Subject: Pneumatic gripper for machine loading

Hello,

We build small handling robots and sell grippers for them from our catalogue to machine builders and small workshops. Customers who load lathes keep asking for a pneumatic angular two-jaw gripper. Its jaws must swing right out of the way, so that the arm can back off in a straight line.

From parallel, each jaw should open 90° and close 3° further. The work is round, 45 to 55 mm in diameter and up to 2.5 kg. At 6 bar we need 27.5 Nm on each jaw and a stroke in 0.37 s. At rest, a jaw must bear 940 N along the gripper's length. Our 5/2 valve supplies filtered air at 2 to 8 bar through 6 mm hoses. The shops are dry, so IP20 is enough.

The gripper may reach 260 mm from its mounting face to the finger tips and be 120 mm wide with the jaws parallel. The bare housing may be 50 mm deep. With fingers, hose fittings and switch holders it must stay under 2.7 kg.

It has to fit our existing parts:
- Robot plate: four M6 screws at 57 x 30 mm, with 9 mm locating sleeves sunk 2.1 mm in the rear pair. Some plates also feed air through two O-ring joints, at -18/16.5 and 16/17.6 mm from the centre.
- Side frames: four M5 screws through the body, at 57 x 18 mm, from the front or the back.
- Switches: our 4 mm magnetic type for slots and our 4 mm smooth-barrel inductive type. Either must report open and shut.

We expect to sell 600 a year, and each should cost us no more than 450 euros to make. You are free to choose processes and suppliers.

Kind regards

**Design reasoning**

**What the grip asks for**

I put the middle of the work 113.5 mm below the jaw pivots. There 27.5 Nm gives 27.5 / 0.1135 = 242 N per finger. A 120° notch in each finger centres round work and splits that force over two flanks, 242 / (2 sin 60°) = 140 N each. Four flanks at a friction of 0.1 hold 56 N along the work's axis, against a weight of 25 N.

**A ratio that changes on the way**

One piston must swing both jaws through 93° and still grip hard. The piston I settle on below pulls with 713 N at 6 bar, or 356 N per jaw. A rack and two pinions have one fixed ratio, so they need 27.5 / 356 = 77 mm of travel per radian. Over 93° that is 125 mm of stroke, 91 mm more than here, and the gripper grows from 235 to about 326 mm. Keeping the stroke short with a bigger piston needs about 4,500 mm². At 32 mm deep, that piston is nearly 150 mm wide. The brief allows 260 mm of length and 120 mm of width, so both lose. A size in between might just fit, but it still sweeps more than three times the volume for the same grip.

I therefore hang a plate with two curved tracks on the piston rod. Each jaw has a 15 mm crank whose roller runs in a track. The last 10° of closing, from 7° open to 3° past parallel, use a straight wedge at 10.4° to the stroke and take 14.3 mm. The other 83° use a bend and take only 19.3 mm. The stroke is 33.6 mm.

At the wedge's worst point the link travels 80.8 mm per radian, so each jaw gets 713 x 0.0808 / 2 = 28.8 Nm before friction. The price is a weak swing: at its lowest about 9 mm per radian, or 6.4 Nm for the pair. That moves fingers but grips nothing.

**An oval piston for a shallow body**

A round piston of the same area is 41 mm across. At the 50 mm limit it leaves 4.5 mm of wall, of which the stepped mouth of the bore takes 1.9 mm. The pivots and bolt pattern need the width anyway, so I use an oval of 48 x 32 mm in a cylinder of 70 x 45 mm. The flat walls are 6.5 mm thick, and about 2 mm behind the switch slots. The area around the 10 mm rod is 1,238 mm²; at 0.6 MPa, less an estimated 30 N of seal drag, that gives the 713 N. The piston pulls to close.

**Rollers, tracks and cranks**

Each roller presses on its wedge with 356 / sin 10.4° = 1.97 kN. On a track 10.2 mm wide, an 8 mm roller makes a contact stress of about 1,330 MPa, so the link is hardened tool steel and the roller hardened bearing steel. The roller turns in a needle cup at each end.

A through axle would stand in the link's way when the jaws open. Each jaw therefore has two half axles, each milled in one piece with its crank from 42CrMo4. A 9 mm square, clamped between vees in the fork and a cap, carries the torque without a loose key.

Cost decides the finish of the tracks. Only the wedges are ground after hardening, with 0.03 mm of play at the shut end. The bends stay as milled and hardened, with 0.2 mm of play, because they only swing idle jaws.

**When one jaw touches first**

Until the second jaw arrives, one roller takes the whole pull, and the link is pushed sideways with 713 / tan 10.4° = 3.9 kN. The rod can't carry that. A ground tongue on each face of the link runs in a hardened steel guide block, at a mean of about 34 MPa; the tilt adds to this at the corners. The blocks stand on the cover plate and bear in bays of the gear case.

**Jaws and bearings**

The jaw forks straddle the case, so each jaw has a bush on both sides. Roller force, grip and the 940 N together put about 1.3 kN on a bush of 12 x 8 mm, or 13 MPa. With one jaw alone on the work at 8 bar it is about 3 kN. If the 940 N pulls the jaw off its axle, four M3 cap screws share it at 47 MPa each. The forks are investment cast in 42CrMo4, since milling them from solid would turn most of the block into chips. Vees, thrust faces and finger seat are machined. The fingers are milled 7075 aluminium, which keeps the swinging mass down.

**Housings at 600 a year**

Cylinder and gear case are milled from 7075-T6 and hard anodised. Steel would add about 0.8 kg, a large bite out of 2.7 kg. The number is too small to pay for die-casting tools, and the bore and bearing seats need machining anyway. The parting line between the two lets each be hollowed from its open end. Rod, rollers, plugs and sleeves are turned, the switching cams laser cut and bent. Rubber rings, pads and bumpers are die cut from sheet, which needs no mould. The oval piston seal does need one.

**Landing softly**

The piston floats on the rod between two rubber rings, which are shut in all round and bear 2.2 MPa at 6 bar. Rubber bumpers stand 0.4 mm proud of both piston faces before metal meets metal. Small buffers and pads hold the idle cranks against their tracks.

**Air, hoses and switches**

Two M5 ports on the right side take bought one-way throttle valves with sockets for 6 mm hose. The upper port opens and the lower one closes. The two plate feeds are plugged until needed. They bypass the throttles, and a throttle at a port can be left open. A plain 2.5 mm passage would then let the jaws slam, so ports and feeds all end in a small orifice, 1.1 mm to open and 1.0 mm to close. The plain passage has more than five times that area.

Two magnets in the piston work the slot switches. For inductive switches, a steel cam on each jaw carries a flag that stands under its bracket, one when shut and one when open. There is no wiring inside.

**Assembly and service**

Bushes, pads and half axles go into the case first, then link and rod from the jaw end. The rollers enter through two holes in the back, which pressed plugs close. The cover follows with its guide blocks, then forks and caps. Cylinder cover and piston go over the rod, and the cylinder over the piston. Its four screws sit in corner pockets and take an angle key. Valves, switch parts and fingers come last. Grease goes in through a hole in the cover's centre, which a screw closes, and each plug has a thread for pulling it.

**Check against the brief**

- Angles: met, 90° open and 3° past parallel. Open jaws reach 14 mm below their pivots and the cover 28.5 mm, so the arm can back straight off.
- 27.5 Nm per jaw: to be tested. Friction may take only 1.3 Nm of the 28.8, and at a coefficient of 0.1 the pivot bushes alone take that: 2.2 kN x 6 mm x 0.1. If the test falls short, the piston must grow.
- Work of 45 to 55 mm: met; all of it is gripped within the wedge, from 1.3° past parallel at 45 mm to 1.6° open at 55 mm.
- 2.5 kg: met at 6 bar for work held near its middle, given the full 27.5 Nm; work held at one end and fast arm moves are to be tested. Missed at 2 bar: the grip falls to under 9 Nm, too little for that weight. A pressure switch in the closing line, with a delay for the cylinder to fill, must keep the arm from lifting such work below 6 bar; whether 2.5 kg is needed at less is a question for the buyer.
- 0.37 s: to be tested; the port orifices set it, and the throttles can only slow it.
- 940 N: met in the bushes, with 13 MPa where their kind bears about 140 MPa in slow movement. The cap screws also hold the squares against the jaw torque, so both loads together are to be tested.
- 2 to 8 bar: missed at the rollers. At 8 bar with one jaw on the work a roller carries 5.3 kN, and I estimate the needle pair's static limit at only 5.5 kN; for drawn cups it should be about three times the load. Larger needle bearings, and rollers, tracks and crank eyes to suit, must be drawn before the range is tested.
- IP20: met, as no opening into the housing lets in a 12.5 mm ball; the case is greased, not sealed.
- Length 235 mm, width 109 mm, housing depth 45.5 mm with name plate: met.
- Mass: met, rated at 2.44 kg. My sum of the pieces is nearer 1.9 kg, so the first unit gets weighed.
- Plate, side frames and hoses: met, with holes at 57 x 30 and 57 x 18 mm, sleeves and feeds where the brief puts them, and 6 mm sockets. Both switch types fit; their switching points are to be tested.
- 450 euros: not costed; suppliers' prices for 600 a year must be added up before release, and the non-return valve and pressure switch in the box count too. Milled bends, die-cut rubber and housings without die-casting tools serve it.

Trade-offs remain. Only air pressure holds the grip. A piloted non-return valve in the closing line, close to the gripper, must trap that air if the supply fails. The tracks aren't meant for gripping from inside. With heavy fingers the throttles must stay at 0.37 s or slower, or the piston screw may break. That would drop the work, so both ports have fixed orifices of the same sizes as the plate feeds. A test at 6 bar with open throttles must confirm these sizes for 0.37 s or correct them; a test at 8 bar, where the jaws swing faster, must then set the heaviest fingers allowed. The upper hose socket stands about 15 mm above the mounting face beside the body, so a plate wider than the body needs it swivelled down.

The non-return valve and the pressure switch come in the box with each gripper, with sockets for 6 mm hose. The valve takes its pilot air from the opening line. Trapped air keeps the jaws clamped after the supply is shut off, so the valve is of a type with a button that vents it by hand, to be pressed only once the work is supported. The switch sits between valve and gripper, where it also notices trapped air leaking away. Like the port orifices, both guard against dropped work, so the gripper isn't released until all three have been tried.

design.py (build123d, millimetres) builds the pieces and their assembly, and ends with product, the parts list, where each made piece names the folder of its shop programs. Its other words: bodies: what moves as one, the first standing still; joins: how the copies of a body hold; joints: a tree, each at 0 in the pose drawn; flexible: thin and springy; stops: copies that meet at the end of a range; followers: pushed along until they touch; order: each copy with the way it comes from, and how far; show: about six seconds of the product at work; stands: false if it is held, hung or bolted down; mounted: what a wall, door or bench holds; pushed: stays until it is moved on; bends: pressed aside as the other moves; part_of: the larger machine; carries: the load of its use; yearly: how many are made in a year; spec: the ratings, loads, sizes and flows of such a product; turn: leaves its place by turning; drives: what moves each axis; tools: tool points with their payload; tolerances: datums, sizes and fits that matter, by piece. Part 1 of 2:

FILE: design.py
"""Pneumatic two-jaw radial gripper: an oval piston pulls a slotted link, whose two tracks swing the jaws through 93 degrees."""
from math import acos, atan, cos, degrees, pi, radians, sin, sqrt, tan

from build123d import *


# ---- both housings
DEPTH = 45
BREAK = 0.3  # chamfer on edges and mouths
LEAD_IN = 0.5
RUN_PLAY, FINE_PLAY, PRESS = 0.04, 0.03, 0.04  # on the diameter
PITCH = {2.5: 0.45, 3: 0.5, 4: 0.7, 5: 0.8, 6: 1}
TIE_X, TIE_Y = 28.5, 18  # M5 screws that tie the cylinder to the gear case; an angle key tightens them under the closed roofs of their pockets
DOWEL_D, DOWEL_L, DOWEL_X, DOWEL_IN, DOWEL_SEAT = 3, 8, 22.5, 5.5, 3  # captive between two blind holes
SLEEVE_D, SLEEVE_BORE, SLEEVE_L, SLEEVE_SEAT = 9, 6.4, 4, 2.1  # seats 9 H7

# ---- cylinder; z = 0 is its joint face
CYL_W, CYL_H = 70, 68
BORE_L, BORE_W, BORE_H = 48, 32, 63  # Ra 0.4
BORE_STEP, RAMP_L = 0.4, 1.5  # mouth, cover's seat and bore narrow by a step each, so that each seal meets its own 15 degree ramp
FLANGE_T = 5.5
POCKET_X, POCKET_Y, POCKET_TOP, POCKET_R, POCKET_FILLET = 19.5, 12.5, 27, 3.5, 1.5
CROSS_D, CROSS_Z, CROSS_SEATS = 5.5, (33.5, 51.5), ((11, 2.2), (9, 4))  # diameter and depth of each step
C_SLOT_X, C_SLOT_L, C_SLOT_MOUTH, C_SLOT_D, C_SLOT_IN, C_SLOT_FLOOR = 11, 48.5, 3.6, 4.4, 2.5, 3.5  # C-slots for 4 mm magnetic switches
MOUNT_Y, MOUNT_THREAD, MOUNT_DRILL = 15, 10.4, 12  # M6 in the mounting face
PORTS = ((5.5, 62.5), (-5.5, 23))  # y and z of the M5 ports that open and close
PASSAGES = [(y, z + shift) for (y, z), shift in zip(PORTS, (-0.2, -0.5))]  # both lie beyond the piston seal's travel
PORT_THREAD, PORT_DRILL, PASSAGE_D, PASSAGE_L = 6, 8, 2.5, 15
FEED_OPEN, FEED_CLOSE = (-18, 16.5), (16, 17.6)  # M4 ports for feed through the mounting face
FEED_SEAT_D, FEED_SEAT, FEED_THREAD, FEED_DRILLS, PLUG_L = 7, 1.1, 7, (9, 47), 4
CROSS_FEED_L, FEED_BALL_D, FEED_BALL_SEAT_D = 11, 3, 2.92  # joins each feed hole to the bore; a pressed ball shuts it in the back
CROSS_FEEDS = ((*FEED_OPEN, BORE_H - 0.7), (*FEED_CLOSE, PASSAGES[1][1]))  # where they meet the feed holes
ORIFICES = (1.1, 1)  # to open, to close; throttle valves can be open or bypassed, so the last stretch of ports and feeds sets the stroke time
FLUTE_D, FLUTE_TOP = 12, 23  # both closing inlets lie in shallow flutes, where the piston seal passes without touching them
CAP_ROOM_D, CAP_ROOM_H = 26, 2  # room for the damper cap in the bore's roof
RELIEF_L, RELIEF_W, RELIEF_R, RELIEF_H = 67.6, 20, 4.5, 14.4  # room for the link's top

# ---- gear case; z = 0 is the face under the cover plate
CASE_W, CASE_H, CASE_R, SHOULDER = 89, 52, 4, 5
PIVOT_X, PIVOT_Z = 28, 23.5
ROOM_L, ROOM_W, ROOM_H, ROOM_R = 82, 27.8, 47, 5.2
LOFT_L, LOFT_W, LOFT_H = 70, 21, 50.5  # upper part of the room
BAY_L, BAY_W, BAY_H = 37, 42, 50  # the bays line up the guide blocks and take their side load
PIVOT_D, PIVOT_BUSH_D, PIVOT_BUSH_L, SUNK_IN = 12, 14, 8, 0.2  # wrapped bushes in 14 H7
SHIM_D, SHIM_T = 18, 0.5  # DIN 988
ENTRY_D, ENTRY_HEAD_D, ENTRY_HEAD_H, ENTRY_PRESS = 8.5, 10.5, 1.2, 0.025  # the rollers go in through the back, and plugs close the wall behind them
ENTRY_THREAD, ENTRY_DRILL = 4.8, 6.2  # M4 for drawing a plug
PAD_W, PAD_H, PAD_T = 17, 8, 6  # press the shut cranks against the track's flank
TIE_THREAD, TIE_DRILL = 11, 14
COVER_THREAD, COVER_DRILL = 10, 12.5

# ---- cover plate; z = 0 is its joint face
PLATE_T = 5
CORNER_X, GUIDE_X, SCREW_Y, GUIDE_Y = 39, 7.5, 17, 16.6
SCREW_SEAT_D, SCREW_SEAT = 8.5, 3
PILOT_H, PILOT_PLAY, PILOT_GAP = 3, 0.1, 24  # the link's waist and tongues sink into the gap
GUIDE_SEAT_R = 4.2  # the ribs between these seats and the wells keep the guide blocks off link, cranks and rollers
WELL_X, WELL_L, WELL_W, WELL_R, WELL_H = 23, 32, 11.2, 4.2, 2.8  # take the link's feet

# ---- guide block; y = 0 is the link's middle plane
GUIDE_W, GUIDE_H, GUIDE_BACK, GUIDE_R = BAY_L - 2 * FINE_PLAY, 49.7, 20.8, 5
GUIDE_SLOT, GUIDE_FLOOR, GUIDE_ROOT = 8, 18.8, 0.5
GUIDE_FOOT_H, GUIDE_TOE = 14, 6.5  # the foot takes the screws and the buffers
BUFFER_D, BUFFER_H, BUFFER_Y, BUFFER_SET = 4.5, 5, 10, 0.4  # press the open cranks against the track's flank

# ---- cylinder cover and piston
GLAND_PLAY, FOOT_H, FOOT_OUT = 0.05, 2, 1.8
LEG_GAP, LEG_R, BOSS_W, BOSS_H, BUSH_WAY = 14, 3.2, 18, 3.1, 16
BUSH_D, BUSH_BORE, BUSH_L, BUSH_TOP = 15, 10.02, 5, 15  # the bore closes to 10 when the bush is pressed in
ROD_SEAL_D, ROD_SEAL_H, ROD_SEAL_ROOM, ROD_PASS = 14, 2.8, 3.2, 11
GLAND_CORD, GLAND_GROOVE_Z, GLAND_GROOVE_W, GLAND_GROOVE = 1.5, 17, 2, 1.2  # groove depths count from the cylinder's wall
PISTON_H, PISTON_PLAY = 10, 0.2
PISTON_SEAL_W, PISTON_SEAL_T, PISTON_GROOVE_Z, PISTON_GROOVE_W, PISTON_GROOVE = 2, 2.25, 7.1, 2.6, 2  # 11 % squeeze
BAND_W, BAND_T, BAND_Z, BAND_GAP = 2.5, 1.55, 2.8, 2  # guide strip to ISO 10766
SCALLOP_X, SCALLOP_D, SCALLOP_H = 23, 6, (0.8, 4.8)  # keep all four inlets open at the ends of the stroke
SCALLOPS = ([(SCALLOP_X, PORTS[0][0]), (FEED_OPEN[0], 12.5)], [(SCALLOP_X, PORTS[1][0]), (FEED_CLOSE[0], 14)])  # in the crown, in the skirt
DAMPER_D, DAMPER_BORE, DAMPER_T, DAMPER_SET = 21.5, 7.4, 1.5, 1.35  # the rings have room to bulge
DAMPER_ROOM, DAMPER_PLATE_D, DAMPER_PLATE_T, DAMPER_HUB, DAMPER_SINK = 25, 24.7, 1.8, 1, 9  # seat and cap shut the rings in all round
DAMPER_CAP_PLATE_T = 3.5  # the cap also stops the opening jaws
SEAT_SINK, WEB_T = 0.3, 2.9
SPIGOT_CORD, SPIGOT_GROOVE_D, SPIGOT_GROOVE_W = 1, 8.6, 1.3
BUMPER_X, BUMPER_D, BUMPER_H, BUMPER_ROOM = 17, 6, 3, 7  # stand proud of crown and skirt, and have room to be pressed flush
MAGNET_D, MAGNET_H, MAGNET_X, MAGNET_Y = 4, 3, 11.5, -10.4  # in the crown, so that they stay beside the C-slots all through the stroke

# ---- rod, slotted link and cranks; the link's z = 0 is where the rollers lie with the jaws shut
ROD_D, SPIGOT_D = 10, 7
SPIGOT_L = DAMPER_PLATE_T + WEB_T + 2 * DAMPER_SET - DAMPER_HUB
ROD_THREAD, ROD_DRILL = 11, 13.5
LINK_T, LINK_RIM, LINK_ARCH, LINK_R = 10.2, 2.8, 11, 3.2
LINK_LOW, LINK_HIGH = -4.3, 11.3  # the link's waist
TONGUE_L, TONGUE_R, TONGUE_ROOT = 2 * GUIDE_FLOOR - 0.4, 0.8, 1  # a tongue on each face takes side load and tilt into the guide blocks
ROD_SEAT_D, ROD_SEAT_Z, ROD_SCREW_ROOM, ROD_SCREW_Z = 10.1, 9.5, 9, 3.8
CRANK_R = 15  # upright with the jaws parallel
CRANK_Y, HUB_R, HUB_T, EYE_R, EYE_T = 13.6, 6.8, 4.9, 8, 8.2  # the thin hub lets the rear half axle in past the front one
CUP_D, CUP_L, CUP_WALL, NEEDLE_D, NEEDLES = 12, 8, 0.5, 1.5, 15  # HK0808
CUP_SEAT_D = CUP_D - 0.02  # 12 N7
ROLLER_D, ROLLER_L, ROLLER_LEAD = 8, ROOM_W - 0.4, 0.8  # solid; it turns in a needle cup at each end
WEDGE, TRACK_BEND, TRACK_RUN_OUT = 10.4, 7.8, 0.3
TRACK_PLAY = 0.03  # at the shut end of the ground wedge, whose outer flank opens out to meet the bend without a step
BEND_PLAY = 0.2
OVERCLOSE, STEADY, OPENING = 3, 7, 90  # jaw angles: past parallel, end of the wedge, fully open
POSE = -1.5

# ---- jaw and finger; the origin is the pivot and +x points outward
SQUARE, SQUARE_TURN, VEE_RELIEF = 9, 45, 2  # the axles' squares stand on a corner
AXLE_THREAD, AXLE_DRILL = 7.8, 10
JOURNAL_D, AXLE_NECK_D, AXLE_NECK_L, AXLE_FILLET = PIVOT_D - 0.02, 12.2, 0.6, 0.5  # 12 f7
CHEEK_R, FORK_W, FORK_GAP, FORK_R, FORK_INNER_R = 14, 61, 46.2, 15, 5.2
CHEEK_DROP, CRANKED_DROP, CRANKED_R, ARM_X = 11, 26, 2, 1
BRIDGE_TOP, BRIDGE_LOW = 37.5, 45
TANG_W, TANG_END, TANG_R = 16, 69.5, 3.2
FINGER_SCREWS = (-46.5, -63.5)
SPLIT, CAP_SCREW_X, CAP_SEAT, CAP_CROWN, CAP_FILLET = 0.2, 10.2, 5, 10.6, 2.1
CAP_THREAD, CAP_DRILL = 8, 9.5
FINGER_SEAT = TANG_END + BREAK
FINGER_TOP, FINGER_BACK, FINGER_KNEE, FINGER_END, FINGER_HEEL = 38.5, 25, 109.5, 138.5, 7
FINGER_FACE, FINGER_STEP, NOTCH_Z, NOTCH_DEPTH, NOTCH_ANGLE = -11.5, 82, 113.5, 12, 120
FINGER_R, STEP_R, FINGER_BREAK = 8, 3.2, 0.5

# ---- sensor kit and name plate
CAM_T, CAM_REACH, CAM_BEND, CAM_HOLE, FLAG_W, FLAG_L = 1.5, 20, 1, 4.3, 5, 8.5
BRACKET_X, BRACKET_Z, BRACKET_W, BRACKET_H, BRACKET_T, BRACKET_BEVEL = 26, -0.5, 13, 13, 7, 1.2
BRACKET_SCREW_X, BRACKET_PITCH, BRACKET_SEAT_D, BRACKET_SEAT = 22.7, 6.5, 4.8, 2.2
BRACKET_THREAD, BRACKET_DRILL = 6.2, 7.3
SENSOR_D, SLIT_W, SLIT_Y = 4, 0.4, 0.6  # the screws draw the slit shut
LABEL_L, LABEL_W, LABEL_T, LABEL_Z = 30, 10, 0.5, 13

# ---- throttle valve; z = 0 is the port's face
VALVE_RING_D, VALVE_RING_T, BANJO_W, BANJO_L, BANJO_BALL = 10, 1.2, 10, 11.6, 16
SOCKET_D, SOCKET_L, COLLAR_L, TUBE_D, VALVE_LEAN = 11.4, 21, 3, 6, 45
VALVE_HEX, VALVE_HEX_H, VALVE_STUB_D, VALVE_STUB_H, VALVE_THREAD = 8, 5, 7, 3, 4.5

# ---- heights in the product
TOP_Z = 235
SEAM_Z = TOP_Z - CYL_H
CASE_Z = SEAM_Z - CASE_H
AXIS_Z = CASE_Z + PIVOT_Z

UP = (Align.CENTER, Align.CENTER, Align.MIN)
DOWN = (Align.CENTER, Align.CENTER, Align.MAX)
SIDES = (1, -1)


def crank_pin(jaw):
    """The right roller at this jaw angle: x from the centre line, z from the pivots."""
    return PIVOT_X - CRANK_R * sin(radians(jaw)), CRANK_R * cos(radians(jaw))


def heading(angle):
    return Vector(cos(radians(angle)), sin(radians(angle)))


WEDGE_WAY, WEDGE_NORMAL = heading(WEDGE + 90), heading(WEDGE)
WEDGE_FOOT = Vector(crank_pin(-OVERCLOSE)[0], 0)
WEDGE_HEAD = WEDGE_FOOT + WEDGE_WAY * ((crank_pin(STEADY)[0] - WEDGE_FOOT.X) / WEDGE_WAY.X)
BEND_CENTRE = WEDGE_HEAD - WEDGE_NORMAL * TRACK_BEND
BEND_END = degrees(acos((crank_pin(OPENING)[0] - BEND_CENTRE.X) / TRACK_BEND) + TRACK_RUN_OUT / TRACK_BEND)
TRACK_START, TRACK_END = WEDGE_FOOT - WEDGE_WAY * TRACK_RUN_OUT, BEND_CENTRE + heading(BEND_END) * TRACK_BEND
CLOSING_FLANK = [end - WEDGE_NORMAL * (ROLLER_D / 2) for end in (WEDGE_HEAD, TRACK_START)]
OPENING_FLANK = [end + WEDGE_NORMAL * (ROLLER_D / 2 + play) for end, play in ((WEDGE_HEAD, BEND_PLAY), (TRACK_START, TRACK_PLAY))]


def link_height(jaw, play=0):
    """Height of the link above the pivots at this jaw angle, with so much of the bend's play taken up."""
    x, z = crank_pin(jaw)
    if x >= WEDGE_HEAD.X:
        return z - (WEDGE_FOOT.X - x) / tan(radians(WEDGE))
    return z - BEND_CENTRE.Y - sqrt((TRACK_BEND + play) ** 2 - (x - BEND_CENTRE.X) ** 2)


LINK_Z = AXIS_Z + link_height(POSE)
SHUT, RELEASED, OPEN = (link_height(*place) - link_height(POSE) for place in ((-OVERCLOSE, 0), (STEADY, 0), (OPENING, BEND_PLAY)))
STROKE = SHUT - OPEN
GLAND_H = BORE_H - PISTON_H - STROKE  # the piston lands on the cover
PISTON_Z = SEAM_Z + GLAND_H - OPEN
ROD_Z = LINK_Z + ROD_SEAT_Z
ROD_SHOULDER = PISTON_Z + SEAT_SINK - ROD_Z
ROD_TOP = ROD_SHOULDER + SPIGOT_L
WEB_Z = SEAT_SINK + DAMPER_PLATE_T + DAMPER_SET
DAMPER_CAP_T = DAMPER_HUB + DAMPER_CAP_PLATE_T
BUMPER_SEAT = BUMPER_H - BUFFER_SET
BUFFER_Z = PIVOT_Z + crank_pin(OPENING)[1] - EYE_R + BUFFER_SET - BUFFER_H
PAD_X, PAD_Z = crank_pin(-OVERCLOSE)[0] + EYE_R - BUFFER_SET, PIVOT_Z + CRANK_R
ENTRY_PLUG_L = (DEPTH - ROOM_W) / 2 - SUNK_IN
TONGUE_W = GUIDE_SLOT - RUN_PLAY
CAM_Y = FORK_W / 2 + 0.2  # the axle stands proud, so the cam is clamped on it alone
AXLE_L = CAM_Y - CRANK_Y
JOURNAL_END = FORK_GAP / 2 - AXLE_FILLET - CRANK_Y
CHEEK_T = (FORK_W - FORK_GAP) / 2
CHEEK_Y = (FORK_W + FORK_GAP) / 4
VEE_DEPTH = (SQUARE - RUN_PLAY) / sqrt(2)
CAM_NECK = CAM_REACH - CAM_BEND - CAM_T


def four(x, y):
    return [(i * x, j * y) for i, j in ((1, 1), (-1, 1), (-1, -1), (1, -1))]


def flute_at(angle):
    """The axis of the flute that lies so far round the bore's right end."""
    return tuple(Vector(BORE_END, 0) + heading(angle) * (BORE_W / 2 + FLUTE_DEPTH - FLUTE_D / 2))[:2]


TIES = four(TIE_X, TIE_Y)
MOUNTS = four(TIE_X, MOUNT_Y)
CROSS_HOLES = [(s * TIE_X, z) for s in SIDES for z in CROSS_Z]
DOWELS = [(s * DOWEL_X, TIE_Y) for s in SIDES]
CORNER_SCREWS = four(CORNER_X, SCREW_Y)
GUIDE_SCREWS = four(GUIDE_X, GUIDE_Y)
CAP_SCREWS = four(CAP_SCREW_X, CHEEK_Y)
BUFFERS = four(crank_pin(OPENING)[0], BUFFER_Y)
ENTRIES = [(s * TIE_X, DEPTH / 2, PIVOT_Z + CRANK_R) for s in SIDES]
MAGNETS = [(s * MAGNET_X, MAGNET_Y) for s in SIDES]
BUMPERS = [(s * BUMPER_X, 0) for s in SIDES]
PISTON_GROOVES = ((PISTON_GROOVE_Z, PISTON_GROOVE), (BAND_Z, BAND_T + RUN_PLAY))
RAMPS = ((2 * BORE_STEP, RELIEF_H), (BORE_STEP, GLAND_H))  # how much wider than the bore, and the height at which each starts
BORE_END, FLUTE_DEPTH = (BORE_L - BORE_W) / 2, BORE_STEP - 0.02
FLUTES = [flute_at(90 - degrees(acos(2 * PORTS[1][0] / BORE_W))), flute_at(degrees(acos(2 * (FEED_CLOSE[0] - BORE_END) / BORE_W)))]


def mouths(points, out):
    """Places for holes that open toward out."""
    return Locations(*[Plane(origin=p, z_dir=out) for p in points])


def level(points, z):
    return [(x, y, z) for x, y in points]


def sunk(d, depth, lead=0):
    """A flat-bottomed hole under each current place, with a chamfered mouth if lead is given."""
    Cylinder(d / 2, depth, align=DOWN, mode=Mode.SUBTRACT)
    if lead:
        Cone(d / 2, d / 2 + lead, lead, align=DOWN, mode=Mode.SUBTRACT)


def tapped(size, thread, drilled):
    sunk(size - PITCH[size], drilled)
    sunk(size, thread)


def drill_point(d, angle=118):
    Cone(0.05, d / 2, d / 2 / tan(radians(angle / 2)), align=DOWN, mode=Mode.SUBTRACT)


def oval(grow=0, z=0):
    """The bore's outline, grown by so much all round."""
    with BuildSketch(Plane.XY.offset(z)) as outline:
        SlotOverall(BORE_L + 2 * grow, BORE_W + 2 * grow)
    return outline.sketch


def corners(sketch, *points):
    """The sketch's vertices nearest to these points."""
    return [sketch.vertices().sort_by_distance(Vector(p))[0] for p in points]


def end_edges(part, axis):
    """The outer edges of the two end faces along an axis."""
    flats = part.faces().filter_by(axis).sort_by(axis)
    return flats[0].outer_wire().edges() + flats[-1].outer_wire().edges()


def ring(outside, bore, length, edge=0):
    with BuildPart() as part:
        Cylinder(outside / 2, length, align=UP)
        if edge:
            chamfer(end_edges(part, Axis.Z), edge)
        Hole(bore / 2)
    return part.part


# ---------------------------------------------------------------- housing


def corner_pocket():
    """The room for the tie screw at the cylinder's front right corner."""
    with BuildPart() as pocket:
        with BuildSketch(Plane.XZ.offset(POCKET_Y)):
            with Locations((POCKET_X, FLANGE_T)):
                RectangleRounded(CYL_W / 2, POCKET_TOP - FLANGE_T, POCKET_R, align=Align.MIN)
        extrude(amount=DEPTH / 2 - POCKET_Y - BREAK)
        fillet(pocket.faces().sort_by(Axis.Y)[-1].edges(), POCKET_FILLET)
        extrude(pocket.faces().sort_by(Axis.Y)[0], BREAK, taper=-45)
    return pocket.part


def slot_mouths():
    with BuildSketch(Plane.XZ.offset(DEPTH / 2)) as slots:
        with Locations([(s * C_SLOT_X, CYL_H) for s in SIDES]):
            SlotOverall(2 * C_SLOT_L, C_SLOT_MOUTH, rotation=90)
    return slots.sketch


def make_cylinder():
    pockets = [corner_pocket()]
    for plane in (Plane.XZ, Plane.YZ):
        pockets += [p.mirror(plane) for p in pockets]
    with BuildPart() as cylinder:
        Box(CYL_W, DEPTH, CYL_H, align=UP)
        chamfer(end_edges(cylinder, Axis.Z), BREAK)
        add(pockets, mode=Mode.SUBTRACT)
        extrude(oval(), BORE_H, mode=Mode.SUBTRACT)
        with mouths([(0, 0, BORE_H)], (0, 0, -1)):
            sunk(CAP_ROOM_D, CAP_ROOM_H)
        for wider, start in RAMPS:
            extrude(oval(wider), start, mode=Mode.SUBTRACT)
            extrude(oval(wider, start), RAMP_L, taper=degrees(atan(BORE_STEP / RAMP_L)), mode=Mode.SUBTRACT)
        with Locations(level(FLUTES, FLUTE_TOP)):
            Cylinder(FLUTE_D / 2, FLUTE_TOP, align=DOWN, rotation=(0, 0, 180), mode=Mode.SUBTRACT)
            Sphere(FLUTE_D / 2, rotation=(0, 0, 180), mode=Mode.SUBTRACT)
        extrude(oval(FOOT_OUT + 0.1), FOOT_H, mode=Mode.SUBTRACT)
        with BuildSketch():
            RectangleRounded(RELIEF_L, RELIEF_W, RELIEF_R)
        extrude(amount=RELIEF_H, mode=Mode.SUBTRACT)
        with BuildSketch(Plane.XY.offset(CYL_H)):  # sensor slots
            with Locations([(s * C_SLOT_X, C_SLOT_IN - DEPTH / 2) for s in SIDES]):
                Circle(C_SLOT_D / 2)
        extrude(amount=C_SLOT_D / 2 - C_SLOT_L, mode=Mode.SUBTRACT)
        extrude(slot_mouths(), -C_SLOT_FLOOR, mode=Mode.SUBTRACT)
        with Locations(level(MOUNTS, CYL_H)):
            tapped(6, MOUNT_THREAD, MOUNT_DRILL)
            sunk(SLEEVE_D, SLEEVE_SEAT)
        with Locations(level(MOUNTS, CYL_H - MOUNT_DRILL)):
            drill_point(6 - PITCH[6], 140)
        with BuildSketch(Plane.XZ):  # holes for mounting by the front or the back
            with Locations(CROSS_HOLES):
                Circle(CROSS_D / 2)
        extrude(amount=DEPTH, both=True, mode=Mode.SUBTRACT)
        for face in SIDES:
            with mouths([(x, face * DEPTH / 2, z) for x, z in CROSS_HOLES], (0, face, 0)):
                for d, depth in CROSS_SEATS:
                    sunk(d, depth)
        with mouths(level(TIES, 0), (0, 0, -1)):
            sunk(5.5, FLANGE_T)
        with mouths(level(DOWELS, 0), (0, 0, -1)):
            sunk(DOWEL_D - 0.2, DOWEL_SEAT + 0.6)
            sunk(DOWEL_D + 0.02, DOWEL_SEAT, BREAK)
        with mouths([(CYL_W / 2, y, z) for y, z in PORTS], (1, 0, 0)):
            tapped(5, PORT_THREAD, PORT_DRILL)
        for (y, z), orifice in zip(PASSAGES, ORIFICES):
            with mouths([(CYL_W / 2, y, z)], (1, 0, 0)):
                sunk(orifice, PASSAGE_L)
        for feed, drilled in zip((FEED_OPEN, FEED_CLOSE), FEED_DRILLS):
            with Locations((*feed, CYL_H)):
                tapped(4, FEED_THREAD, drilled)
                sunk(FEED_SEAT_D, FEED_SEAT)
        with Locations((*FEED_CLOSE, CYL_H - FEED_DRILLS[1])):
            drill_point(4 - PITCH[4])
        for (x, y, z), orifice in zip(CROSS_FEEDS, ORIFICES):
            with mouths([(x, DEPTH / 2, z)], (0, 1, 0)):
                CounterBoreHole(PASSAGE_D / 2, FEED_BALL_SEAT_D / 2, FEED_BALL_D, DEPTH / 2 - y)
                sunk(orifice, CROSS_FEED_L)
        with mouths([(s * BRACKET_SCREW_X, -DEPTH / 2, BRACKET_Z + BRACKET_PITCH / 2) for s in SIDES], (0, -1, 0)):
            tapped(2.5, BRACKET_THREAD, BRACKET_DRILL)
    return cylinder.part


def case_front():
    with BuildSketch(Plane.XZ) as front:
        Rectangle(CASE_W, CASE_H, align=(Align.CENTER, Align.MIN))
        chamfer(front.vertices().group_by(Axis.Y)[-1], SHOULDER)
    return front.sketch


def pad_seats():
    """The room lengthened by a groove in each end wall."""
    with BuildSketch(Plane.XY.offset(PAD_Z)) as seats:
        RectangleRounded(2 * (PAD_X + PAD_T), ROOM_W, ROOM_R)
    return seats.sketch


def make_gear_case():
    with BuildPart() as case:
        with BuildSketch():
            RectangleRounded(CASE_W, DEPTH, CASE_R)
        extrude(amount=CASE_H)
        chamfer(end_edges(case, Axis.Z), BREAK)
        extrude(case_front(), DEPTH, both=True, mode=Mode.INTERSECT)
        for length, width, height in ((ROOM_L, ROOM_W, ROOM_H), (LOFT_L, LOFT_W, LOFT_H), (BAY_L, BAY_W, BAY_H)):
            with BuildSketch():
                RectangleRounded(length, width, ROOM_R)
            extrude(amount=height, mode=Mode.SUBTRACT)
        with BuildSketch():
            RectangleRounded(RELIEF_L, RELIEF_W, RELIEF_R)
        extrude(amount=CASE_H, mode=Mode.SUBTRACT)
        extrude(pad_seats(), PAD_H / 2, both=True, mode=Mode.SUBTRACT)
        for face in SIDES:  # seats of the pivot bushes
            with mouths([(s * PIVOT_X, face * DEPTH / 2, PIVOT_Z) for s in SIDES], (0, face, 0)):
                sunk(PIVOT_BUSH_D, DEPTH / 2, BREAK)
        with mouths(ENTRIES, (0, 1, 0)):
            CounterBoreHole(ENTRY_D / 2, (ENTRY_HEAD_D + SUNK_IN) / 2, ENTRY_HEAD_H + SUNK_IN, DEPTH / 2)
        with Locations(level(TIES, CASE_H)):
            tapped(5, TIE_THREAD, TIE_DRILL)
        with Locations(level(DOWELS, CASE_H)):
            sunk(DOWEL_D - 0.2, DOWEL_IN + 1.5)
            sunk(DOWEL_D - 0.01, DOWEL_IN + 0.5, BREAK)
        with mouths(level(CORNER_SCREWS, 0), (0, 0, -1)):
            tapped(4, COVER_THREAD, COVER_DRILL)
        with mouths([(s * BRACKET_SCREW_X, -DEPTH / 2, CASE_H + BRACKET_Z - BRACKET_PITCH / 2) for s in SIDES], (0, -1, 0)):
            tapped(2.5, BRACKET_THREAD, BRACKET_DRILL)
    return case.part


def make_entry_plug():
    with BuildPart() as plug:
        Cylinder((ENTRY_D + ENTRY_PRESS) / 2, ENTRY_PLUG_L, align=UP)
        Cylinder(ENTRY_HEAD_D / 2, ENTRY_HEAD_H, align=UP)
        chamfer(end_edges(plug, Axis.Z), BREAK)
        with mouths([(0, 0, 0)], (0, 0, -1)):
            tapped(4, ENTRY_THREAD, ENTRY_DRILL)
    return plug.part


def wells():
    with BuildSketch(Plane.XY.offset(-WELL_H)) as pair:
        with GridLocations(2 * WELL_X, 0, 2, 1):
            RectangleRounded(WELL_L, WELL_W, WELL_R)
    return pair.sketch


def guide_seats():
    with BuildSketch() as seats:
        with GridLocations(0, 2 * GUIDE_TOE + DEPTH, 1, 2):
            RectangleRounded(BAY_L + 2 * GUIDE_SEAT_R, DEPTH, GUIDE_SEAT_R)
    return seats.sketch


def make_cover_plate():
    with BuildPart() as plate:
        with BuildSketch():
            RectangleRounded(CASE_W, DEPTH, CASE_R)
        extrude(amount=-PLATE_T)
        with BuildSketch():
            RectangleRounded(ROOM_L - PILOT_PLAY, ROOM_W - PILOT_PLAY, ROOM_R)
        extrude(amount=PILOT_H)
        chamfer(end_edges(plate, Axis.Z), LEAD_IN)
        Box(PILOT_GAP, DEPTH, PILOT_H, align=UP, mode=Mode.SUBTRACT)
        extrude(guide_seats(), PILOT_H, mode=Mode.SUBTRACT)
        extrude(wells(), WELL_H + PILOT_H, mode=Mode.SUBTRACT)
        with mouths(level(CORNER_SCREWS + GUIDE_SCREWS, -PLATE_T), (0, 0, -1)):
            CounterBoreHole(4.5 / 2, SCREW_SEAT_D / 2, SCREW_SEAT)
        Hole(5 / 2)  # M5; the drive is greased through it
    return plate.part


def guide_plan(slot=GUIDE_SLOT):
    """A channel whose back is rounded to the corners of the bay."""
    with BuildSketch() as plan:
        with Locations((0, GUIDE_TOE)):
            Rectangle(GUIDE_W, GUIDE_BACK - GUIDE_TOE, align=(Align.CENTER, Align.MIN))
            Rectangle(slot, GUIDE_FLOOR - GUIDE_TOE, align=(Align.CENTER, Align.MIN), mode=Mode.SUBTRACT)
        fillet(plan.vertices().group_by(Axis.Y)[-1], GUIDE_R)
        fillet(corners(plan, *[(s * slot / 2, GUIDE_FLOOR) for s in SIDES]), GUIDE_ROOT)
    return plan.sketch


def guide_outline(slot=GUIDE_SLOT):
    """The two rails, with their lead-ins."""
    with BuildSketch(Plane.XZ) as outline:
        Rectangle(GUIDE_W, GUIDE_H, align=(Align.CENTER, Align.MIN))
        Rectangle(slot, 2 * GUIDE_H, mode=Mode.SUBTRACT)
        chamfer(outline.vertices().group_by(Axis.Y)[-1], LEAD_IN)
    return outline.sketch


def make_guide_block():
    with BuildPart() as guide:
        extrude(guide_outline(), -GUIDE_BACK)
        with Locations((0, GUIDE_FLOOR, 0)):
            Box(2 * GUIDE_SLOT, GUIDE_BACK - GUIDE_FLOOR, GUIDE_H, align=(Align.CENTER, Align.MIN, Align.MIN))
        fillet(guide.edges().filter_by(Axis.Z).filter_by_position(Axis.Y, GUIDE_FLOOR - 0.1, GUIDE_FLOOR + 0.1), GUIDE_ROOT)
        extrude(guide_plan(), GUIDE_H, mode=Mode.INTERSECT)
        with Locations((0, 0, GUIDE_FOOT_H)):
            Box(BAY_L, ROOM_W, GUIDE_H, align=UP, mode=Mode.SUBTRACT)  # the cranks swing here
        with Locations(level(BUFFERS[:2], GUIDE_FOOT_H)):
            sunk(BUFFER_D + 0.1, GUIDE_FOOT_H - BUFFER_Z)
        with mouths(level(GUIDE_SCREWS[:2], 0), (0, 0, -1)):
            tapped(4, COVER_THREAD, COVER_DRILL)
    return guide.part


def make_crank_buffer():
    with BuildPart() as buffer:
        Cylinder(BUFFER_D / 2, BUFFER_H, align=UP)
    return buffer.part


def make_crank_pad():
    with BuildPart() as pad:
        with BuildSketch():
            RectangleRounded(PAD_H, PAD_W, LEAD_IN)
        extrude(amount=PAD_T)
    return pad.part


def cover_reliefs():
    with BuildSketch() as reliefs:
        with GridLocations(BOSS_W + BORE_L, 0, 2, 1):
            RectangleRounded(BORE_L, LEG_GAP, LEG_R)
    return reliefs.sketch


def make_cylinder_cover():
    with BuildPart() as cover:
        extrude(oval(BORE_STEP - GLAND_PLAY), GLAND_H)
        chamfer(cover.faces().sort_by(Axis.Z)[-1].edges(), LEAD_IN)
        extrude(oval(FOOT_OUT), FOOT_H)
        extrude(oval(BORE_STEP, GLAND_GROOVE_Z) - oval(BORE_STEP - GLAND_GROOVE, GLAND_GROOVE_Z), GLAND_GROOVE_W / 2, both=True, mode=Mode.SUBTRACT)
        Box(CYL_W, LEG_GAP, RELIEF_H - BOSS_H, align=UP, mode=Mode.SUBTRACT)  # the link rises between the two legs
        extrude(cover_reliefs(), RELIEF_H, mode=Mode.SUBTRACT)
        Cylinder(BUSH_WAY / 2, RELIEF_H - BOSS_H, align=UP, mode=Mode.SUBTRACT)
        with mouths([(0, 0, RELIEF_H - BOSS_H)], (0, 0, -1)):
            sunk(BUSH_D, BUSH_TOP - RELIEF_H + BOSS_H, BREAK)
        with Locations((0, 0, BUSH_TOP)):
            Cylinder(ROD_SEAL_D / 2, ROD_SEAL_ROOM, align=UP, mode=Mode.SUBTRACT)
        Hole(ROD_PASS / 2)
    return cover.part


def make_rod_bush():
    return ring(BUSH_D + PRESS, BUSH_BORE, BUSH_L, BREAK)


def make_centring_sleeve():
    return ring(SLEEVE_D - FINE_PLAY, SLEEVE_BORE, SLEEVE_L, BREAK)


def make_name_plate():
    with BuildPart() as plate:
        with BuildSketch():
            SlotOverall(LABEL_L, LABEL_W)
        extrude(amount=LABEL_T)
    return plate.part


# ---------------------------------------------------------------- drive


def make_piston():
    with BuildPart() as piston:
        extrude(oval(-PISTON_PLAY), PISTON_H)
        chamfer(end_edges(piston, Axis.Z), BREAK)
        for z, depth in PISTON_GROOVES:
            extrude(oval(0, z) - oval(-depth, z), PISTON_GROOVE_W / 2, both=True, mode=Mode.SUBTRACT)
        with Locations((0, 0, PISTON_H)):
            sunk(DAMPER_ROOM, PISTON_H - WEB_Z - WEB_T, BREAK)
        with mouths([(0, 0, 0)], (0, 0, -1)):
            sunk(DAMPER_ROOM, WEB_Z, BREAK)
        Hole(SPIGOT_D / 2)
        with Locations((0, 0, WEB_Z + WEB_T / 2)):
            Cylinder(SPIGOT_GROOVE_D / 2, SPIGOT_GROOVE_W, mode=Mode.SUBTRACT)
        for places, z, out, depth in zip(SCALLOPS, (PISTON_H, 0), SIDES, SCALLOP_H):
            with mouths(level(places, z), (0, 0, out)):
                sunk(SCALLOP_D, depth)
            with mouths(level(BUMPERS, z), (0, 0, out)):
                sunk(BUMPER_ROOM, BUMPER_SEAT)
        with Locations(level(MAGNETS, PISTON_H)):
            sunk(MAGNET_D + 0.1, MAGNET_H + 0.2)
    return piston.part


def make_piston_seal():
    """A moulded oval ring of D section, stretched onto the piston: its flat back can't roll in the groove."""
    root, r = (BORE_W - PISTON_GROOVE - PISTON_SEAL_T) / 2, PISTON_SEAL_W / 2
    crest = root + PISTON_SEAL_T
    with BuildPart() as seal:
        with BuildSketch(Plane.YZ):
            with BuildLine():
                back = Polyline((crest - r, r), (root, r), (root, -r), (crest - r, -r))
                ThreePointArc(back @ 1, (crest, 0), back @ 0)
            make_face()
        sweep(path=oval(-PISTON_GROOVE).wire())
    return seal.part


def make_piston_rod():
    with BuildPart() as rod:
        Cylinder((ROD_D - RUN_PLAY) / 2, ROD_SHOULDER, align=UP)
        chamfer(end_edges(rod, Axis.Z), LEAD_IN)
        Cylinder((SPIGOT_D - RUN_PLAY) / 2, ROD_TOP, align=UP)
        chamfer(rod.faces().sort_by(Axis.Z)[-1].edges(), BREAK)
        with Locations((0, 0, ROD_TOP)):
            tapped(4, ROD_THREAD, ROD_DRILL)
        with mouths([(0, 0, 0)], (0, 0, -1)):
            tapped(5, ROD_THREAD, ROD_DRILL)
    return rod.part


def make_damping_ring():
    return ring(DAMPER_D, DAMPER_BORE, DAMPER_T)


def make_damper_seat():
    return ring(DAMPER_PLATE_D, SPIGOT_D, DAMPER_PLATE_T, BREAK)


def make_damper_cap():
    """z = 0 is its upper face, and the hub points to +z."""
    with BuildPart() as cap:
        Cylinder(DAMPER_PLATE_D / 2, DAMPER_CAP_PLATE_T, align=UP)
        chamfer(end_edges(cap, Axis.Z), BREAK)
        Cylinder((SPIGOT_D - RUN_PLAY) / 2, DAMPER_CAP_T, align=UP)
        with mouths([(0, 0, 0)], (0, 0, -1)):
            CounterSinkHole(4.5 / 2, DAMPER_SINK / 2, counter_sink_angle=90)  # ISO 10642 M4
    return cap.part


def make_piston_bumper():
    with BuildPart() as bumper:
        Cylinder(BUMPER_D / 2, BUMPER_H, align=UP)
    return bumper.part


def link_outline():
    rim = ROLLER_D / 2 + LINK_RIM
    sole, horn = TRACK_START - (0, rim), TRACK_END - (rim, 0)
    arch, toe, notch = (LINK_ARCH, LINK_LOW), (LINK_ARCH + LINK_LOW - sole.Y, sole.Y), (horn.X, LINK_HIGH)
    with BuildSketch(Plane.XZ) as outline:
        with BuildLine():
            Polyline(horn, notch, (0, LINK_HIGH), (0, LINK_LOW), arch, toe, sole)
            heel = TangentArc(sole, TRACK_START + WEDGE_NORMAL * rim, tangent=(1, 0))
            Line(heel @ 1, WEDGE_HEAD + WEDGE_NORMAL * rim)
            brow = CenterArc(BEND_CENTRE, TRACK_BEND + rim, WEDGE, BEND_END - WEDGE)
            TangentArc(brow @ 1, horn, tangent=brow % 1)
        make_face()
        fillet(corners(outline, arch, toe, notch), LINK_R)
        mirror(about=Plane.YZ)
    return outline.sketch


def link_tracks():
    """Each track: a wedge that grips, and a bend for the fast swing. The inner flank closes the jaw, the outer one opens it."""
    with BuildSketch(Plane.XZ) as tracks:
        with BuildLine():
            knee = CenterArc(BEND_CENTRE, TRACK_BEND - ROLLER_D / 2, WEDGE, BEND_END - WEDGE)
            brow = CenterArc(BEND_CENTRE, TRACK_BEND + ROLLER_D / 2 + BEND_PLAY, WEDGE, BEND_END - WEDGE)
            closing, opening = Line(CLOSING_FLANK), Line(OPENING_FLANK)
            TangentArc(closing @ 1, opening @ 1, tangent=closing % 1)
            TangentArc(knee @ 1, brow @ 1, tangent=knee % 1)
        make_face()
        mirror(about=Plane.YZ)
    return tracks.sketch


def link_tongue(width=TONGUE_W):
    with BuildSketch(Plane.XZ) as tongue:
        with Locations((0, (LINK_HIGH + LINK_LOW) / 2)):
            RectangleRounded(width, LINK_HIGH - LINK_LOW - BREAK, TONGUE_R)
    return tongue.sketch


def make_slotted_link():
    with BuildPart() as link:
        Box(ROOM_L, LINK_T, ROOM_L)
        extrude(link_tongue(), TONGUE_L / 2, both=True)
        fillet([edge for face in link.faces().filter_by(Axis.Y) for root in face.inner_wires() for edge in root.edges()], TONGUE_ROOT)
        chamfer(end_edges(link, Axis.Y), LEAD_IN)
        extrude(link_outline(), TONGUE_L, both=True, mode=Mode.INTERSECT)
        extrude(link_tracks(), LINK_T, both=True, mode=Mode.SUBTRACT)
        with Locations((0, 0, LINK_HIGH + LINK_R)):
            sunk(ROD_SEAT_D, LINK_HIGH + LINK_R - ROD_SEAT_Z)
        with mouths([(0, 0, LINK_LOW)], (0, 0, -1)):
            CounterBoreHole(5.5 / 2, ROD_SCREW_ROOM / 2, ROD_SCREW_Z - LINK_LOW)
    return link.part


def make_cam_roller():
    return make_pin(ROLLER_D, ROLLER_L, ROLLER_LEAD)  # 8 h6, the needles run on it


def crank_outline():
    lean = degrees(acos((HUB_R - EYE_R) / CRANK_R))
    with BuildSketch() as outline:
        with BuildLine():
            hub = CenterArc((0, 0), HUB_R, lean, 360 - 2 * lean)
            eye = CenterArc((CRANK_R, 0), EYE_R, -lean, 2 * lean)
            Line(hub @ 1, eye @ 0)
            Line(eye @ 1, hub @ 0)
        make_face()
    return outline.sketch


def axle_flat():
    """What is cut away for one flat of the square."""
    with BuildPart() as flat:
        Box(PIVOT_D, PIVOT_D, AXLE_L, align=(Align.MIN, Align.CENTER, Align.MIN))
        fillet(flat.edges().filter_by(Axis.Y).sort_by_distance((0, 0, 0))[0], AXLE_FILLET)
    return flat.part


def make_half_axle():
    """Crank web, journal and square in one piece; z = 0 is the web's outer face."""
    flat = axle_flat()
    with BuildPart() as axle:
        extrude(crank_outline(), -HUB_T)
        Cylinder(AXLE_NECK_D / 2, AXLE_NECK_L, align=UP)  # run-out of the ground journal
        fillet(axle.faces().filter_by(Axis.Z).sort_by(Axis.Z)[1].inner_wires()[0].edges(), AXLE_FILLET)
        Cylinder(JOURNAL_D / 2, AXLE_L, align=UP)
        chamfer(axle.faces().sort_by(Axis.Z)[-1].edges(), LEAD_IN)
        with Locations((0, 0, JOURNAL_END)), PolarLocations((SQUARE - RUN_PLAY) / 2, 4, SQUARE_TURN):
            add(flat, mode=Mode.SUBTRACT)
        with Locations((CRANK_R, 0)):
            Cylinder(EYE_R, EYE_T, align=DOWN)
            sunk(CUP_SEAT_D, EYE_T, BREAK)
        with Locations((0, 0, AXLE_L)):
            tapped(4, AXLE_THREAD, AXLE_DRILL)
    return axle.part


# ---------------------------------------------------------------- jaws


def jaw_front():
    with BuildSketch(Plane.XZ) as front:
        Polygon((CHEEK_R, -SPLIT / 2), (-CHEEK_R, -SPLIT / 2), (-CHEEK_R, -CHEEK_DROP), (ARM_X, -CRANKED_DROP), (ARM_X, -TANG_END), (CHEEK_R, -TANG_END), align=None)
        chamfer(corners(front, (CHEEK_R, -TANG_END)), LEAD_IN)  # clears the corner of the finger's step
        fillet(corners(front, (-CHEEK_R, -CHEEK_DROP), (ARM_X, -CRANKED_DROP)), CRANKED_R)
    return front.sketch


def jaw_side():
    outer, inner, root = (FORK_W / 2, -BRIDGE_LOW), (FORK_GAP / 2, -BRIDGE_TOP), (TANG_W / 2, -BRIDGE_LOW)
    mouth = (FORK_GAP / 2, -SPLIT / 2)
    with BuildSketch(Plane.YZ) as side:
        Polygon((0, -TANG_END), (TANG_W / 2, -TANG_END), root, outer, (FORK_W / 2, -SPLIT / 2), mouth, inner, (0, -BRIDGE_TOP), align=None)
        for corner, radius in ((outer, FORK_R), (inner, FORK_INNER_R), (root, TANG_R)):
            fillet(corners(side, corner), radius)
        chamfer(corners(side, mouth), LEAD_IN)
        mirror(about=Plane.YZ)
    return side.sketch


def axle_seat():
    """The two vees of fork and cap, relieved at their roots."""
    with BuildSketch(Plane.XZ) as seat:
        RegularPolygon(VEE_DEPTH, 4)
        SlotOverall(2 * (VEE_DEPTH + BREAK), VEE_RELIEF, rotation=90)
    return seat.sketch


def make_base_jaw():
    with BuildPart() as jaw:
        extrude(jaw_front(), FORK_W, both=True)
        extrude(jaw_side(), 2 * CHEEK_R, both=True, mode=Mode.INTERSECT)
        extrude(axle_seat(), FORK_W, both=True, mode=Mode.SUBTRACT)
        with Locations(level(CAP_SCREWS, -SPLIT / 2)):
            tapped(3, CAP_THREAD, CAP_DRILL)
        with mouths([(CHEEK_R, 0, z) for z in FINGER_SCREWS], (1, 0, 0)):
            sunk(5.5, CHEEK_R)
            sunk(SLEEVE_D, SLEEVE_SEAT, BREAK)
    return jaw.part


def cap_outline():
    with BuildSketch(Plane.XZ) as outline:
        Circle(CHEEK_R)
        split(bisect_by=Plane.ZX.offset(SPLIT / 2))
        with Locations((CAP_CROWN / 2, CAP_SEAT), (-CAP_CROWN / 2 - CHEEK_R, CAP_SEAT)):
            Rectangle(CHEEK_R, CHEEK_R, align=Align.MIN, mode=Mode.SUBTRACT)  # seats of the screw heads
        fillet(corners(outline, *[(s * CAP_CROWN / 2, CAP_SEAT) for s in SIDES]), CAP_FILLET)
    return outline.sketch


def make_jaw_cap():
    with BuildPart() as cap:
        extrude(cap_outline(), CHEEK_T / 2, both=True)
        extrude(axle_seat(), CHEEK_T, both=True, mode=Mode.SUBTRACT)  # bears on the axle before the split closes
        with Locations([(s * CAP_SCREW_X, 0) for s in SIDES]):
            Hole(3.4 / 2)
    return cap.part


def finger_outline():
    half = NOTCH_DEPTH * tan(radians(NOTCH_ANGLE / 2))
    seat, step = (CHEEK_R, -FINGER_SEAT), (ARM_X, -FINGER_STEP)
    lip, notch = (FINGER_FACE, half - NOTCH_Z), (FINGER_FACE + NOTCH_DEPTH, -NOTCH_Z)
    heel, knee = (FINGER_HEEL, -FINGER_END), (FINGER_BACK, -FINGER_KNEE)
    with BuildSketch(Plane.XZ) as outline:
        Polygon((FINGER_BACK, -FINGER_TOP), (CHEEK_R, -FINGER_TOP), seat, (ARM_X, -FINGER_SEAT), step, (FINGER_FACE, -FINGER_STEP),
                lip, notch, (FINGER_FACE, -half - NOTCH_Z), (FINGER_FACE, -FINGER_END), heel, knee, align=None)
        fillet(corners(outline, lip, notch, heel, knee), FINGER_R)
        fillet(corners(outline, step), STEP_R)
    return outline.sketch


def make_finger():
    with BuildPart() as finger:
        extrude(finger_outline(), TANG_W / 2, both=True)
        chamfer(end_edges(finger, Axis.Y), FINGER_BREAK)
        with mouths([(CHEEK_R, 0, z) for z in FINGER_SCREWS], (-1, 0, 0)):
            sunk(5, FINGER_BACK - CHEEK_R)
            sunk(SLEEVE_D, SLEEVE_SEAT, BREAK)
    return finger.part


# ---------------------------------------------------------------- sensor kit


def cam_outline():
    """The disc and its two tangents, up to where the flag's bend starts."""
    neck = Vector(CAM_NECK, FLAG_W / 2)
    touch = Vector(1, 0).get_angle(neck) + degrees(acos(CHEEK_R / neck.length))
    with BuildSketch() as outline:
        with BuildLine():
            rim = CenterArc((0, 0), CHEEK_R, touch, 360 - 2 * touch)
            Polyline(rim @ 1, (neck.X, -neck.Y), neck, rim @ 0)
        make_face()
    return outline.sketch


def make_switching_cam():
    with BuildPart() as cam:
        extrude(cam_outline(), CAM_T)
        with BuildSketch(Plane.XZ) as flag:
            Polygon((CAM_NECK, CAM_T), (CAM_NECK, 0), (CAM_REACH - CAM_T, 0), (CAM_REACH - CAM_T, CAM_T - FLAG_L), (CAM_REACH, CAM_T - FLAG_L), (CAM_REACH, CAM_T), align=None)
            Rectangle(CAM_NECK, CAM_T, align=Align.MIN)
            fillet(corners(flag, (CAM_REACH, CAM_T)), CAM_BEND + CAM_T)
            fillet(corners(flag, (CAM_REACH - CAM_T, 0)), CAM_BEND)
        extrude(amount=FLAG_W / 2, both=True)
        Hole(CAM_HOLE / 2)
    return cam.part


def bracket_outline():
    with BuildSketch() as outline:
        Rectangle(BRACKET_W, BRACKET_T)
        chamfer(corners(outline, (BRACKET_W / 2, -BRACKET_T / 2)), BRACKET_BEVEL)
    return outline.sketch


def make_sensor_bracket():
    with BuildPart() as bracket:
        extrude(bracket_outline(), BRACKET_H / 2, both=True)
        with Locations((PIVOT_X - BRACKET_X, 0)):
            Hole(SENSOR_D / 2)  # 4 H7 for a smooth-barrel inductive switch
        with Locations((PIVOT_X - BRACKET_X, SLIT_Y)):
            Box(BRACKET_W, SLIT_W, BRACKET_H, align=(Align.MAX, Align.CENTER, Align.CENTER), mode=Mode.SUBTRACT)
        with mouths([(BRACKET_SCREW_X - BRACKET_X, -BRACKET_T / 2, s * BRACKET_PITCH / 2) for s in SIDES], (0, -1, 0)):
            CounterBoreHole(2.7 / 2, BRACKET_SEAT_D / 2, BRACKET_SEAT)
    return bracket.part


# ---------------------------------------------------------------- bought parts

CAP_HEADS = {2.5: (4.5, 2.5, 2), 3: (5.5, 3, 2.5), 4: (7, 4, 3), 5: (8.5, 5, 4)}  # ISO 4762: diameter, height, key
LOW_HEADS = {4: (7, 2.8, 2.5), 5: (8.5, 3.5, 3)}  # DIN 7984


def key_socket(key, top):
    with BuildSketch(Plane.XY.offset(top)) as socket:
        RegularPolygon(key / 2, 6, major_radius=False)
    return socket.sketch


def make_screw(size, length, heads=CAP_HEADS):
    head, height, key = heads[size]
    with BuildPart() as screw:
        Cylinder(head / 2, height, align=UP)
        Cylinder(size / 2, length, align=DOWN)
        chamfer(end_edges(screw, Axis.Z), size / 10)
        extrude(key_socket(key, height), -0.55 * height, mode=Mode.SUBTRACT)
    return screw.part


def make_piston_screw():
    with BuildPart() as screw:
        Cone(2, 4.48, 2.48, align=DOWN)
        Cylinder(2, 12, align=DOWN)
        extrude(key_socket(2.5, 0), -1.8, mode=Mode.SUBTRACT)
    return screw.part


def make_set_screw(size, length):
    with BuildPart() as screw:
        Cylinder(size / 2, length, align=DOWN)
        chamfer(screw.faces().sort_by(Axis.Z)[0].edges(), 0.12 * size)
        extrude(key_socket(size / 2, 0), -0.39 * size, mode=Mode.SUBTRACT)
    return screw.part


def make_feed_ball():
    with BuildPart() as ball:
        Sphere(FEED_BALL_D / 2)
    return ball.part


def make_pin(d, length, edge=BREAK):
    with BuildPart() as pin:
        Cylinder(d / 2, length, align=UP)
        chamfer(end_edges(pin, Axis.Z), edge)
    return pin.part


def make_needle_cup():
    with BuildPart() as cup:
        Cylinder(CUP_D / 2, CUP_L)
        fillet(end_edges(cup, Axis.Z), 0.8 * CUP_WALL)
        Cylinder(CUP_D / 2 - CUP_WALL, CUP_L - 2 * CUP_WALL, mode=Mode.SUBTRACT)
        Hole(ROLLER_D / 2 + 0.2 * NEEDLE_D)
    return cup.part


def make_needle_cage():
    middle, room = (ROLLER_D + NEEDLE_D) / 2, CUP_L - 2 * CUP_WALL
    with BuildPart() as cage:
        Cylinder(middle + 0.25 * NEEDLE_D, room - 0.2)
        Hole(middle - 0.2 * NEEDLE_D)
        with PolarLocations(middle, NEEDLES):
            Cylinder(NEEDLE_D / 2 - 0.01, room - 1.2)
    return cage.part


def make_pivot_bush():
    return ring(PIVOT_BUSH_D, PIVOT_D, PIVOT_BUSH_L, BREAK)


def make_guide_band():
    with BuildPart() as band:
        extrude(oval(-RUN_PLAY) - oval(-RUN_PLAY - BAND_T), BAND_W / 2, both=True)
        Box(BORE_L, BAND_GAP, BAND_W, align=(Align.MAX, Align.CENTER, Align.CENTER), mode=Mode.SUBTRACT)
    return band.part


def make_cover_seal():
    """An O-ring as it lies in the oval groove, drawn into both faces that squeeze it."""
    grow = BORE_STEP - GLAND_GROOVE / 2
    with BuildPart() as seal:
        with BuildSketch(Plane.YZ):
            with Locations((BORE_W / 2 + grow, 0)):
                Circle(GLAND_CORD / 2)
        sweep(path=oval(grow).wire())
    return seal.part


def make_spigot_seal():
    with BuildPart() as seal:
        Torus((SPIGOT_D + SPIGOT_CORD) / 2, SPIGOT_CORD / 2)
    return seal.part

def make_rod_seal():
    inner, outer, h = ROD_D / 2 - 0.15, ROD_SEAL_D / 2 + 0.15, ROD_SEAL_H  # both lips press
    with BuildPart() as seal:
        with BuildSketch(Plane.XZ):
            Polygon((inner + 0.25, 0), (outer - 0.25, 0), (outer - 0.25, 0.4 * h), (outer, 0.8 * h), (outer - 0.3, h), (outer - 0.7, h),
                    ((inner + outer) / 2, h / 2), (inner + 0.7, h), (inner + 0.3, h), (inner, 0.8 * h), (inner + 0.25, 0.4 * h), align=None)
        revolve(axis=Axis.Z)
    return seal.part


def make_valve_stem():
    """The hollow screw of the throttle valve, with its slotted needle sunk in the end."""
    neck = VALVE_RING_T + BANJO_L
    top = neck + VALVE_HEX_H + VALVE_STUB_H
    with BuildPart() as stem:
        with Locations((0, 0, neck)):
            Cylinder(5 / 2, neck + VALVE_THREAD, align=DOWN)
            Cylinder(VALVE_RING_D / 2, 1, align=UP)
            Cylinder(VALVE_STUB_D / 2, top - neck, align=UP)
        chamfer(end_edges(stem, Axis.Z), LEAD_IN)
        extrude(key_socket(VALVE_HEX, neck), VALVE_HEX_H)
        with Locations((0, 0, top)):
            sunk(4.5, 0.6)
            Box(4.5, 0.8, 1.6, align=DOWN, mode=Mode.SUBTRACT)
        with Locations((0, 0, neck - BANJO_L / 2 + 2)):
            sunk(PASSAGE_D, top)
        with mouths([(BANJO_W / 2, 0, neck - BANJO_L / 2)], (1, 0, 0)):
            sunk(PASSAGE_D - 0.2, BANJO_W / 2)
    return stem.part


def make_valve_banjo():
    """The swivelling body with its push-in socket along +x."""
    socket = Plane((0, 0, VALVE_RING_T + BANJO_L / 2), z_dir=(1, 0, 0))
    with BuildPart() as banjo:
        with Locations(socket.origin):  # square bar with its corners turned off
            Box(BANJO_W, BANJO_W, BANJO_L)
            Sphere(BANJO_BALL / 2, mode=Mode.INTERSECT)
        with BuildSketch(Plane.XY.offset(socket.origin.Z)):
            r, end = SOCKET_D / 2, SOCKET_L + COLLAR_L
            Polygon((0, 0), (end, 0), (end, r - 0.6), (end - 0.4, r - 0.2), (end - 1.2, r - 0.2), (end - 1.2, r - 1.4), (SOCKET_L + 1.2, r - 1.4),
                    (SOCKET_L + 1.2, r - 0.4), (SOCKET_L, r - 0.4), (SOCKET_L - 0.4, r), (7, r), (5.5, r - 1.4), (0, r - 1.4), align=None)
        revolve(axis=Axis(socket.origin, socket.z_dir))
        Hole(5 / 2)
        with Locations(socket.offset(end)):
            sunk(TUBE_D, 16)
            sunk(PASSAGE_D, end)
    return banjo.part


# ---------------------------------------------------------------- assembly

FRONTWARD, REARWARD, OUTWARD, INWARD, DOWNWARD = Rot(90, 0, 0), Rot(-90, 0, 0), Rot(0, 90, 0), Rot(0, -90, 0), Rot(180, 0, 0)
FACES = (FRONTWARD, REARWARD)
JAWS = [Rot(0, 0, turn) * Pos(PIVOT_X, 0, AXIS_Z) * Rot(0, -POSE, 0) for turn in (0, 180)]  # right, left
CRANKS = [jaw * face * Rot(0, 0, s * 90) for jaw in JAWS for s, face in zip(SIDES, FACES)]  # +x toward the roller, +z out along the axle
VALVES = [Pos(CYL_W / 2, y, SEAM_Z + z) * Rot(VALVE_LEAN, 0, 0) * OUTWARD * Rot(0, 0, 180) for y, z in PORTS]
BRACKETS = [Pos(0, -(DEPTH + BRACKET_T) / 2, SEAM_Z + BRACKET_Z) * Rot(0, turn, 0) * Pos(BRACKET_X, 0, 0) for turn in (0, 180)]

if __name__ == "__main__":
    guide_block, sleeve, damping_ring, entry_plug = make_guide_block(), make_centring_sleeve(), make_damping_ring(), make_entry_plug()
    roller, axle, base_jaw, cap = make_cam_roller(), make_half_axle(), make_base_jaw(), make_jaw_cap()
    finger, cam, bracket = make_finger(), make_switching_cam(), make_sensor_bracket()
    cup, cage, pivot_bush, shim = make_needle_cup(), make_needle_cage(), make_pivot_bush(), ring(SHIM_D, PIVOT_D, SHIM_T)
    stem, banjo, valve_ring = make_valve_stem(), make_valve_banjo(), ring(VALVE_RING_D, 5, VALVE_RING_T)
    dowel, magnet, plug = make_pin(DOWEL_D, DOWEL_L), make_pin(MAGNET_D, MAGNET_H, 0.2), make_set_screw(4, PLUG_L)
    tie_screw, cap_screw, finger_screw = make_screw(5, 14), make_screw(3, 12), make_screw(5, 22)
    cam_screw, bracket_screw, cover_screw = make_screw(4, 8), make_screw(2.5, 10), make_screw(4, 10, LOW_HEADS)
    buffer, pad, bumper, feed_ball = make_crank_buffer(), make_crank_pad(), make_piston_bumper(), make_feed_ball()
    assembly = Compound(children=[
        Pos(0, 0, SEAM_Z) * make_cylinder(),  # Cylinder-1
        Pos(0, 0, CASE_Z) * make_gear_case(),  # Gear case-1
        Pos(0, 0, CASE_Z) * make_cover_plate(),  # Cover plate-1
        *[Rot(0, 0, turn) * Pos(0, 0, CASE_Z) * guide_block for turn in (0, 180)],  # Guide block
        *[Pos(x, y, CASE_Z + BUFFER_Z) * buffer for x, y in BUFFERS],  # Crank buffer
        *[Rot(0, 0, turn) * Pos(PAD_X, 0, CASE_Z + PAD_Z) * OUTWARD * pad for turn in (0, 180)],  # Crank pad
        *[Pos(x, y - SUNK_IN, CASE_Z + z) * FRONTWARD * entry_plug for x, y, z in ENTRIES],  # Entry plug
        Pos(0, 0, CASE_Z - PLATE_T) * DOWNWARD * make_screw(5, 8, LOW_HEADS),  # Grease screw-1
        *[Pos(x, y, CASE_Z - PLATE_T + SCREW_SEAT) * DOWNWARD * cover_screw for x, y in CORNER_SCREWS + GUIDE_SCREWS],  # Cover screw
        *[Pos(x, y, SEAM_Z + FLANGE_T) * tie_screw for x, y in TIES],  # Tie screw
        *[Pos(x, y, SEAM_Z - DOWEL_IN) * dowel for x, y in DOWELS],  # Dowel
        *[Pos(x, y, SEAM_Z + BORE_H + PLUG_L) * plug for x, y in (FEED_OPEN, FEED_CLOSE)],  # Port plug
        *[Pos(x, (DEPTH - FEED_BALL_D) / 2 - SUNK_IN, SEAM_Z + z) * REARWARD * feed_ball for x, y, z in CROSS_FEEDS[::-1]],  # Feed ball
        Pos(0, 0, SEAM_Z) * make_cylinder_cover(),  # Cylinder cover-1
        Pos(0, 0, SEAM_Z + GLAND_GROOVE_Z) * make_cover_seal(),  # Cover seal-1
        Pos(0, 0, SEAM_Z + BUSH_TOP) * make_rod_seal(),  # Rod seal-1
        Pos(0, 0, SEAM_Z + BUSH_TOP - BUSH_L) * make_rod_bush(),  # Rod bush-1
        Pos(0, 0, PISTON_Z) * make_piston(),  # Piston-1
        Pos(0, 0, PISTON_Z + PISTON_GROOVE_Z) * make_piston_seal(),  # Piston seal-1
        Pos(0, 0, PISTON_Z + BAND_Z) * make_guide_band(),  # Guide band-1
        Pos(0, 0, PISTON_Z + WEB_Z + WEB_T / 2) * make_spigot_seal(),  # Spigot seal-1
        *[Pos(x, y, PISTON_Z + PISTON_H - MAGNET_H - 0.2) * magnet for x, y in MAGNETS],  # Magnet
        *[Pos(x, y, PISTON_Z + z) * bumper for z in (PISTON_H - BUMPER_SEAT, -BUFFER_SET) for x, y in BUMPERS],  # Piston bumper
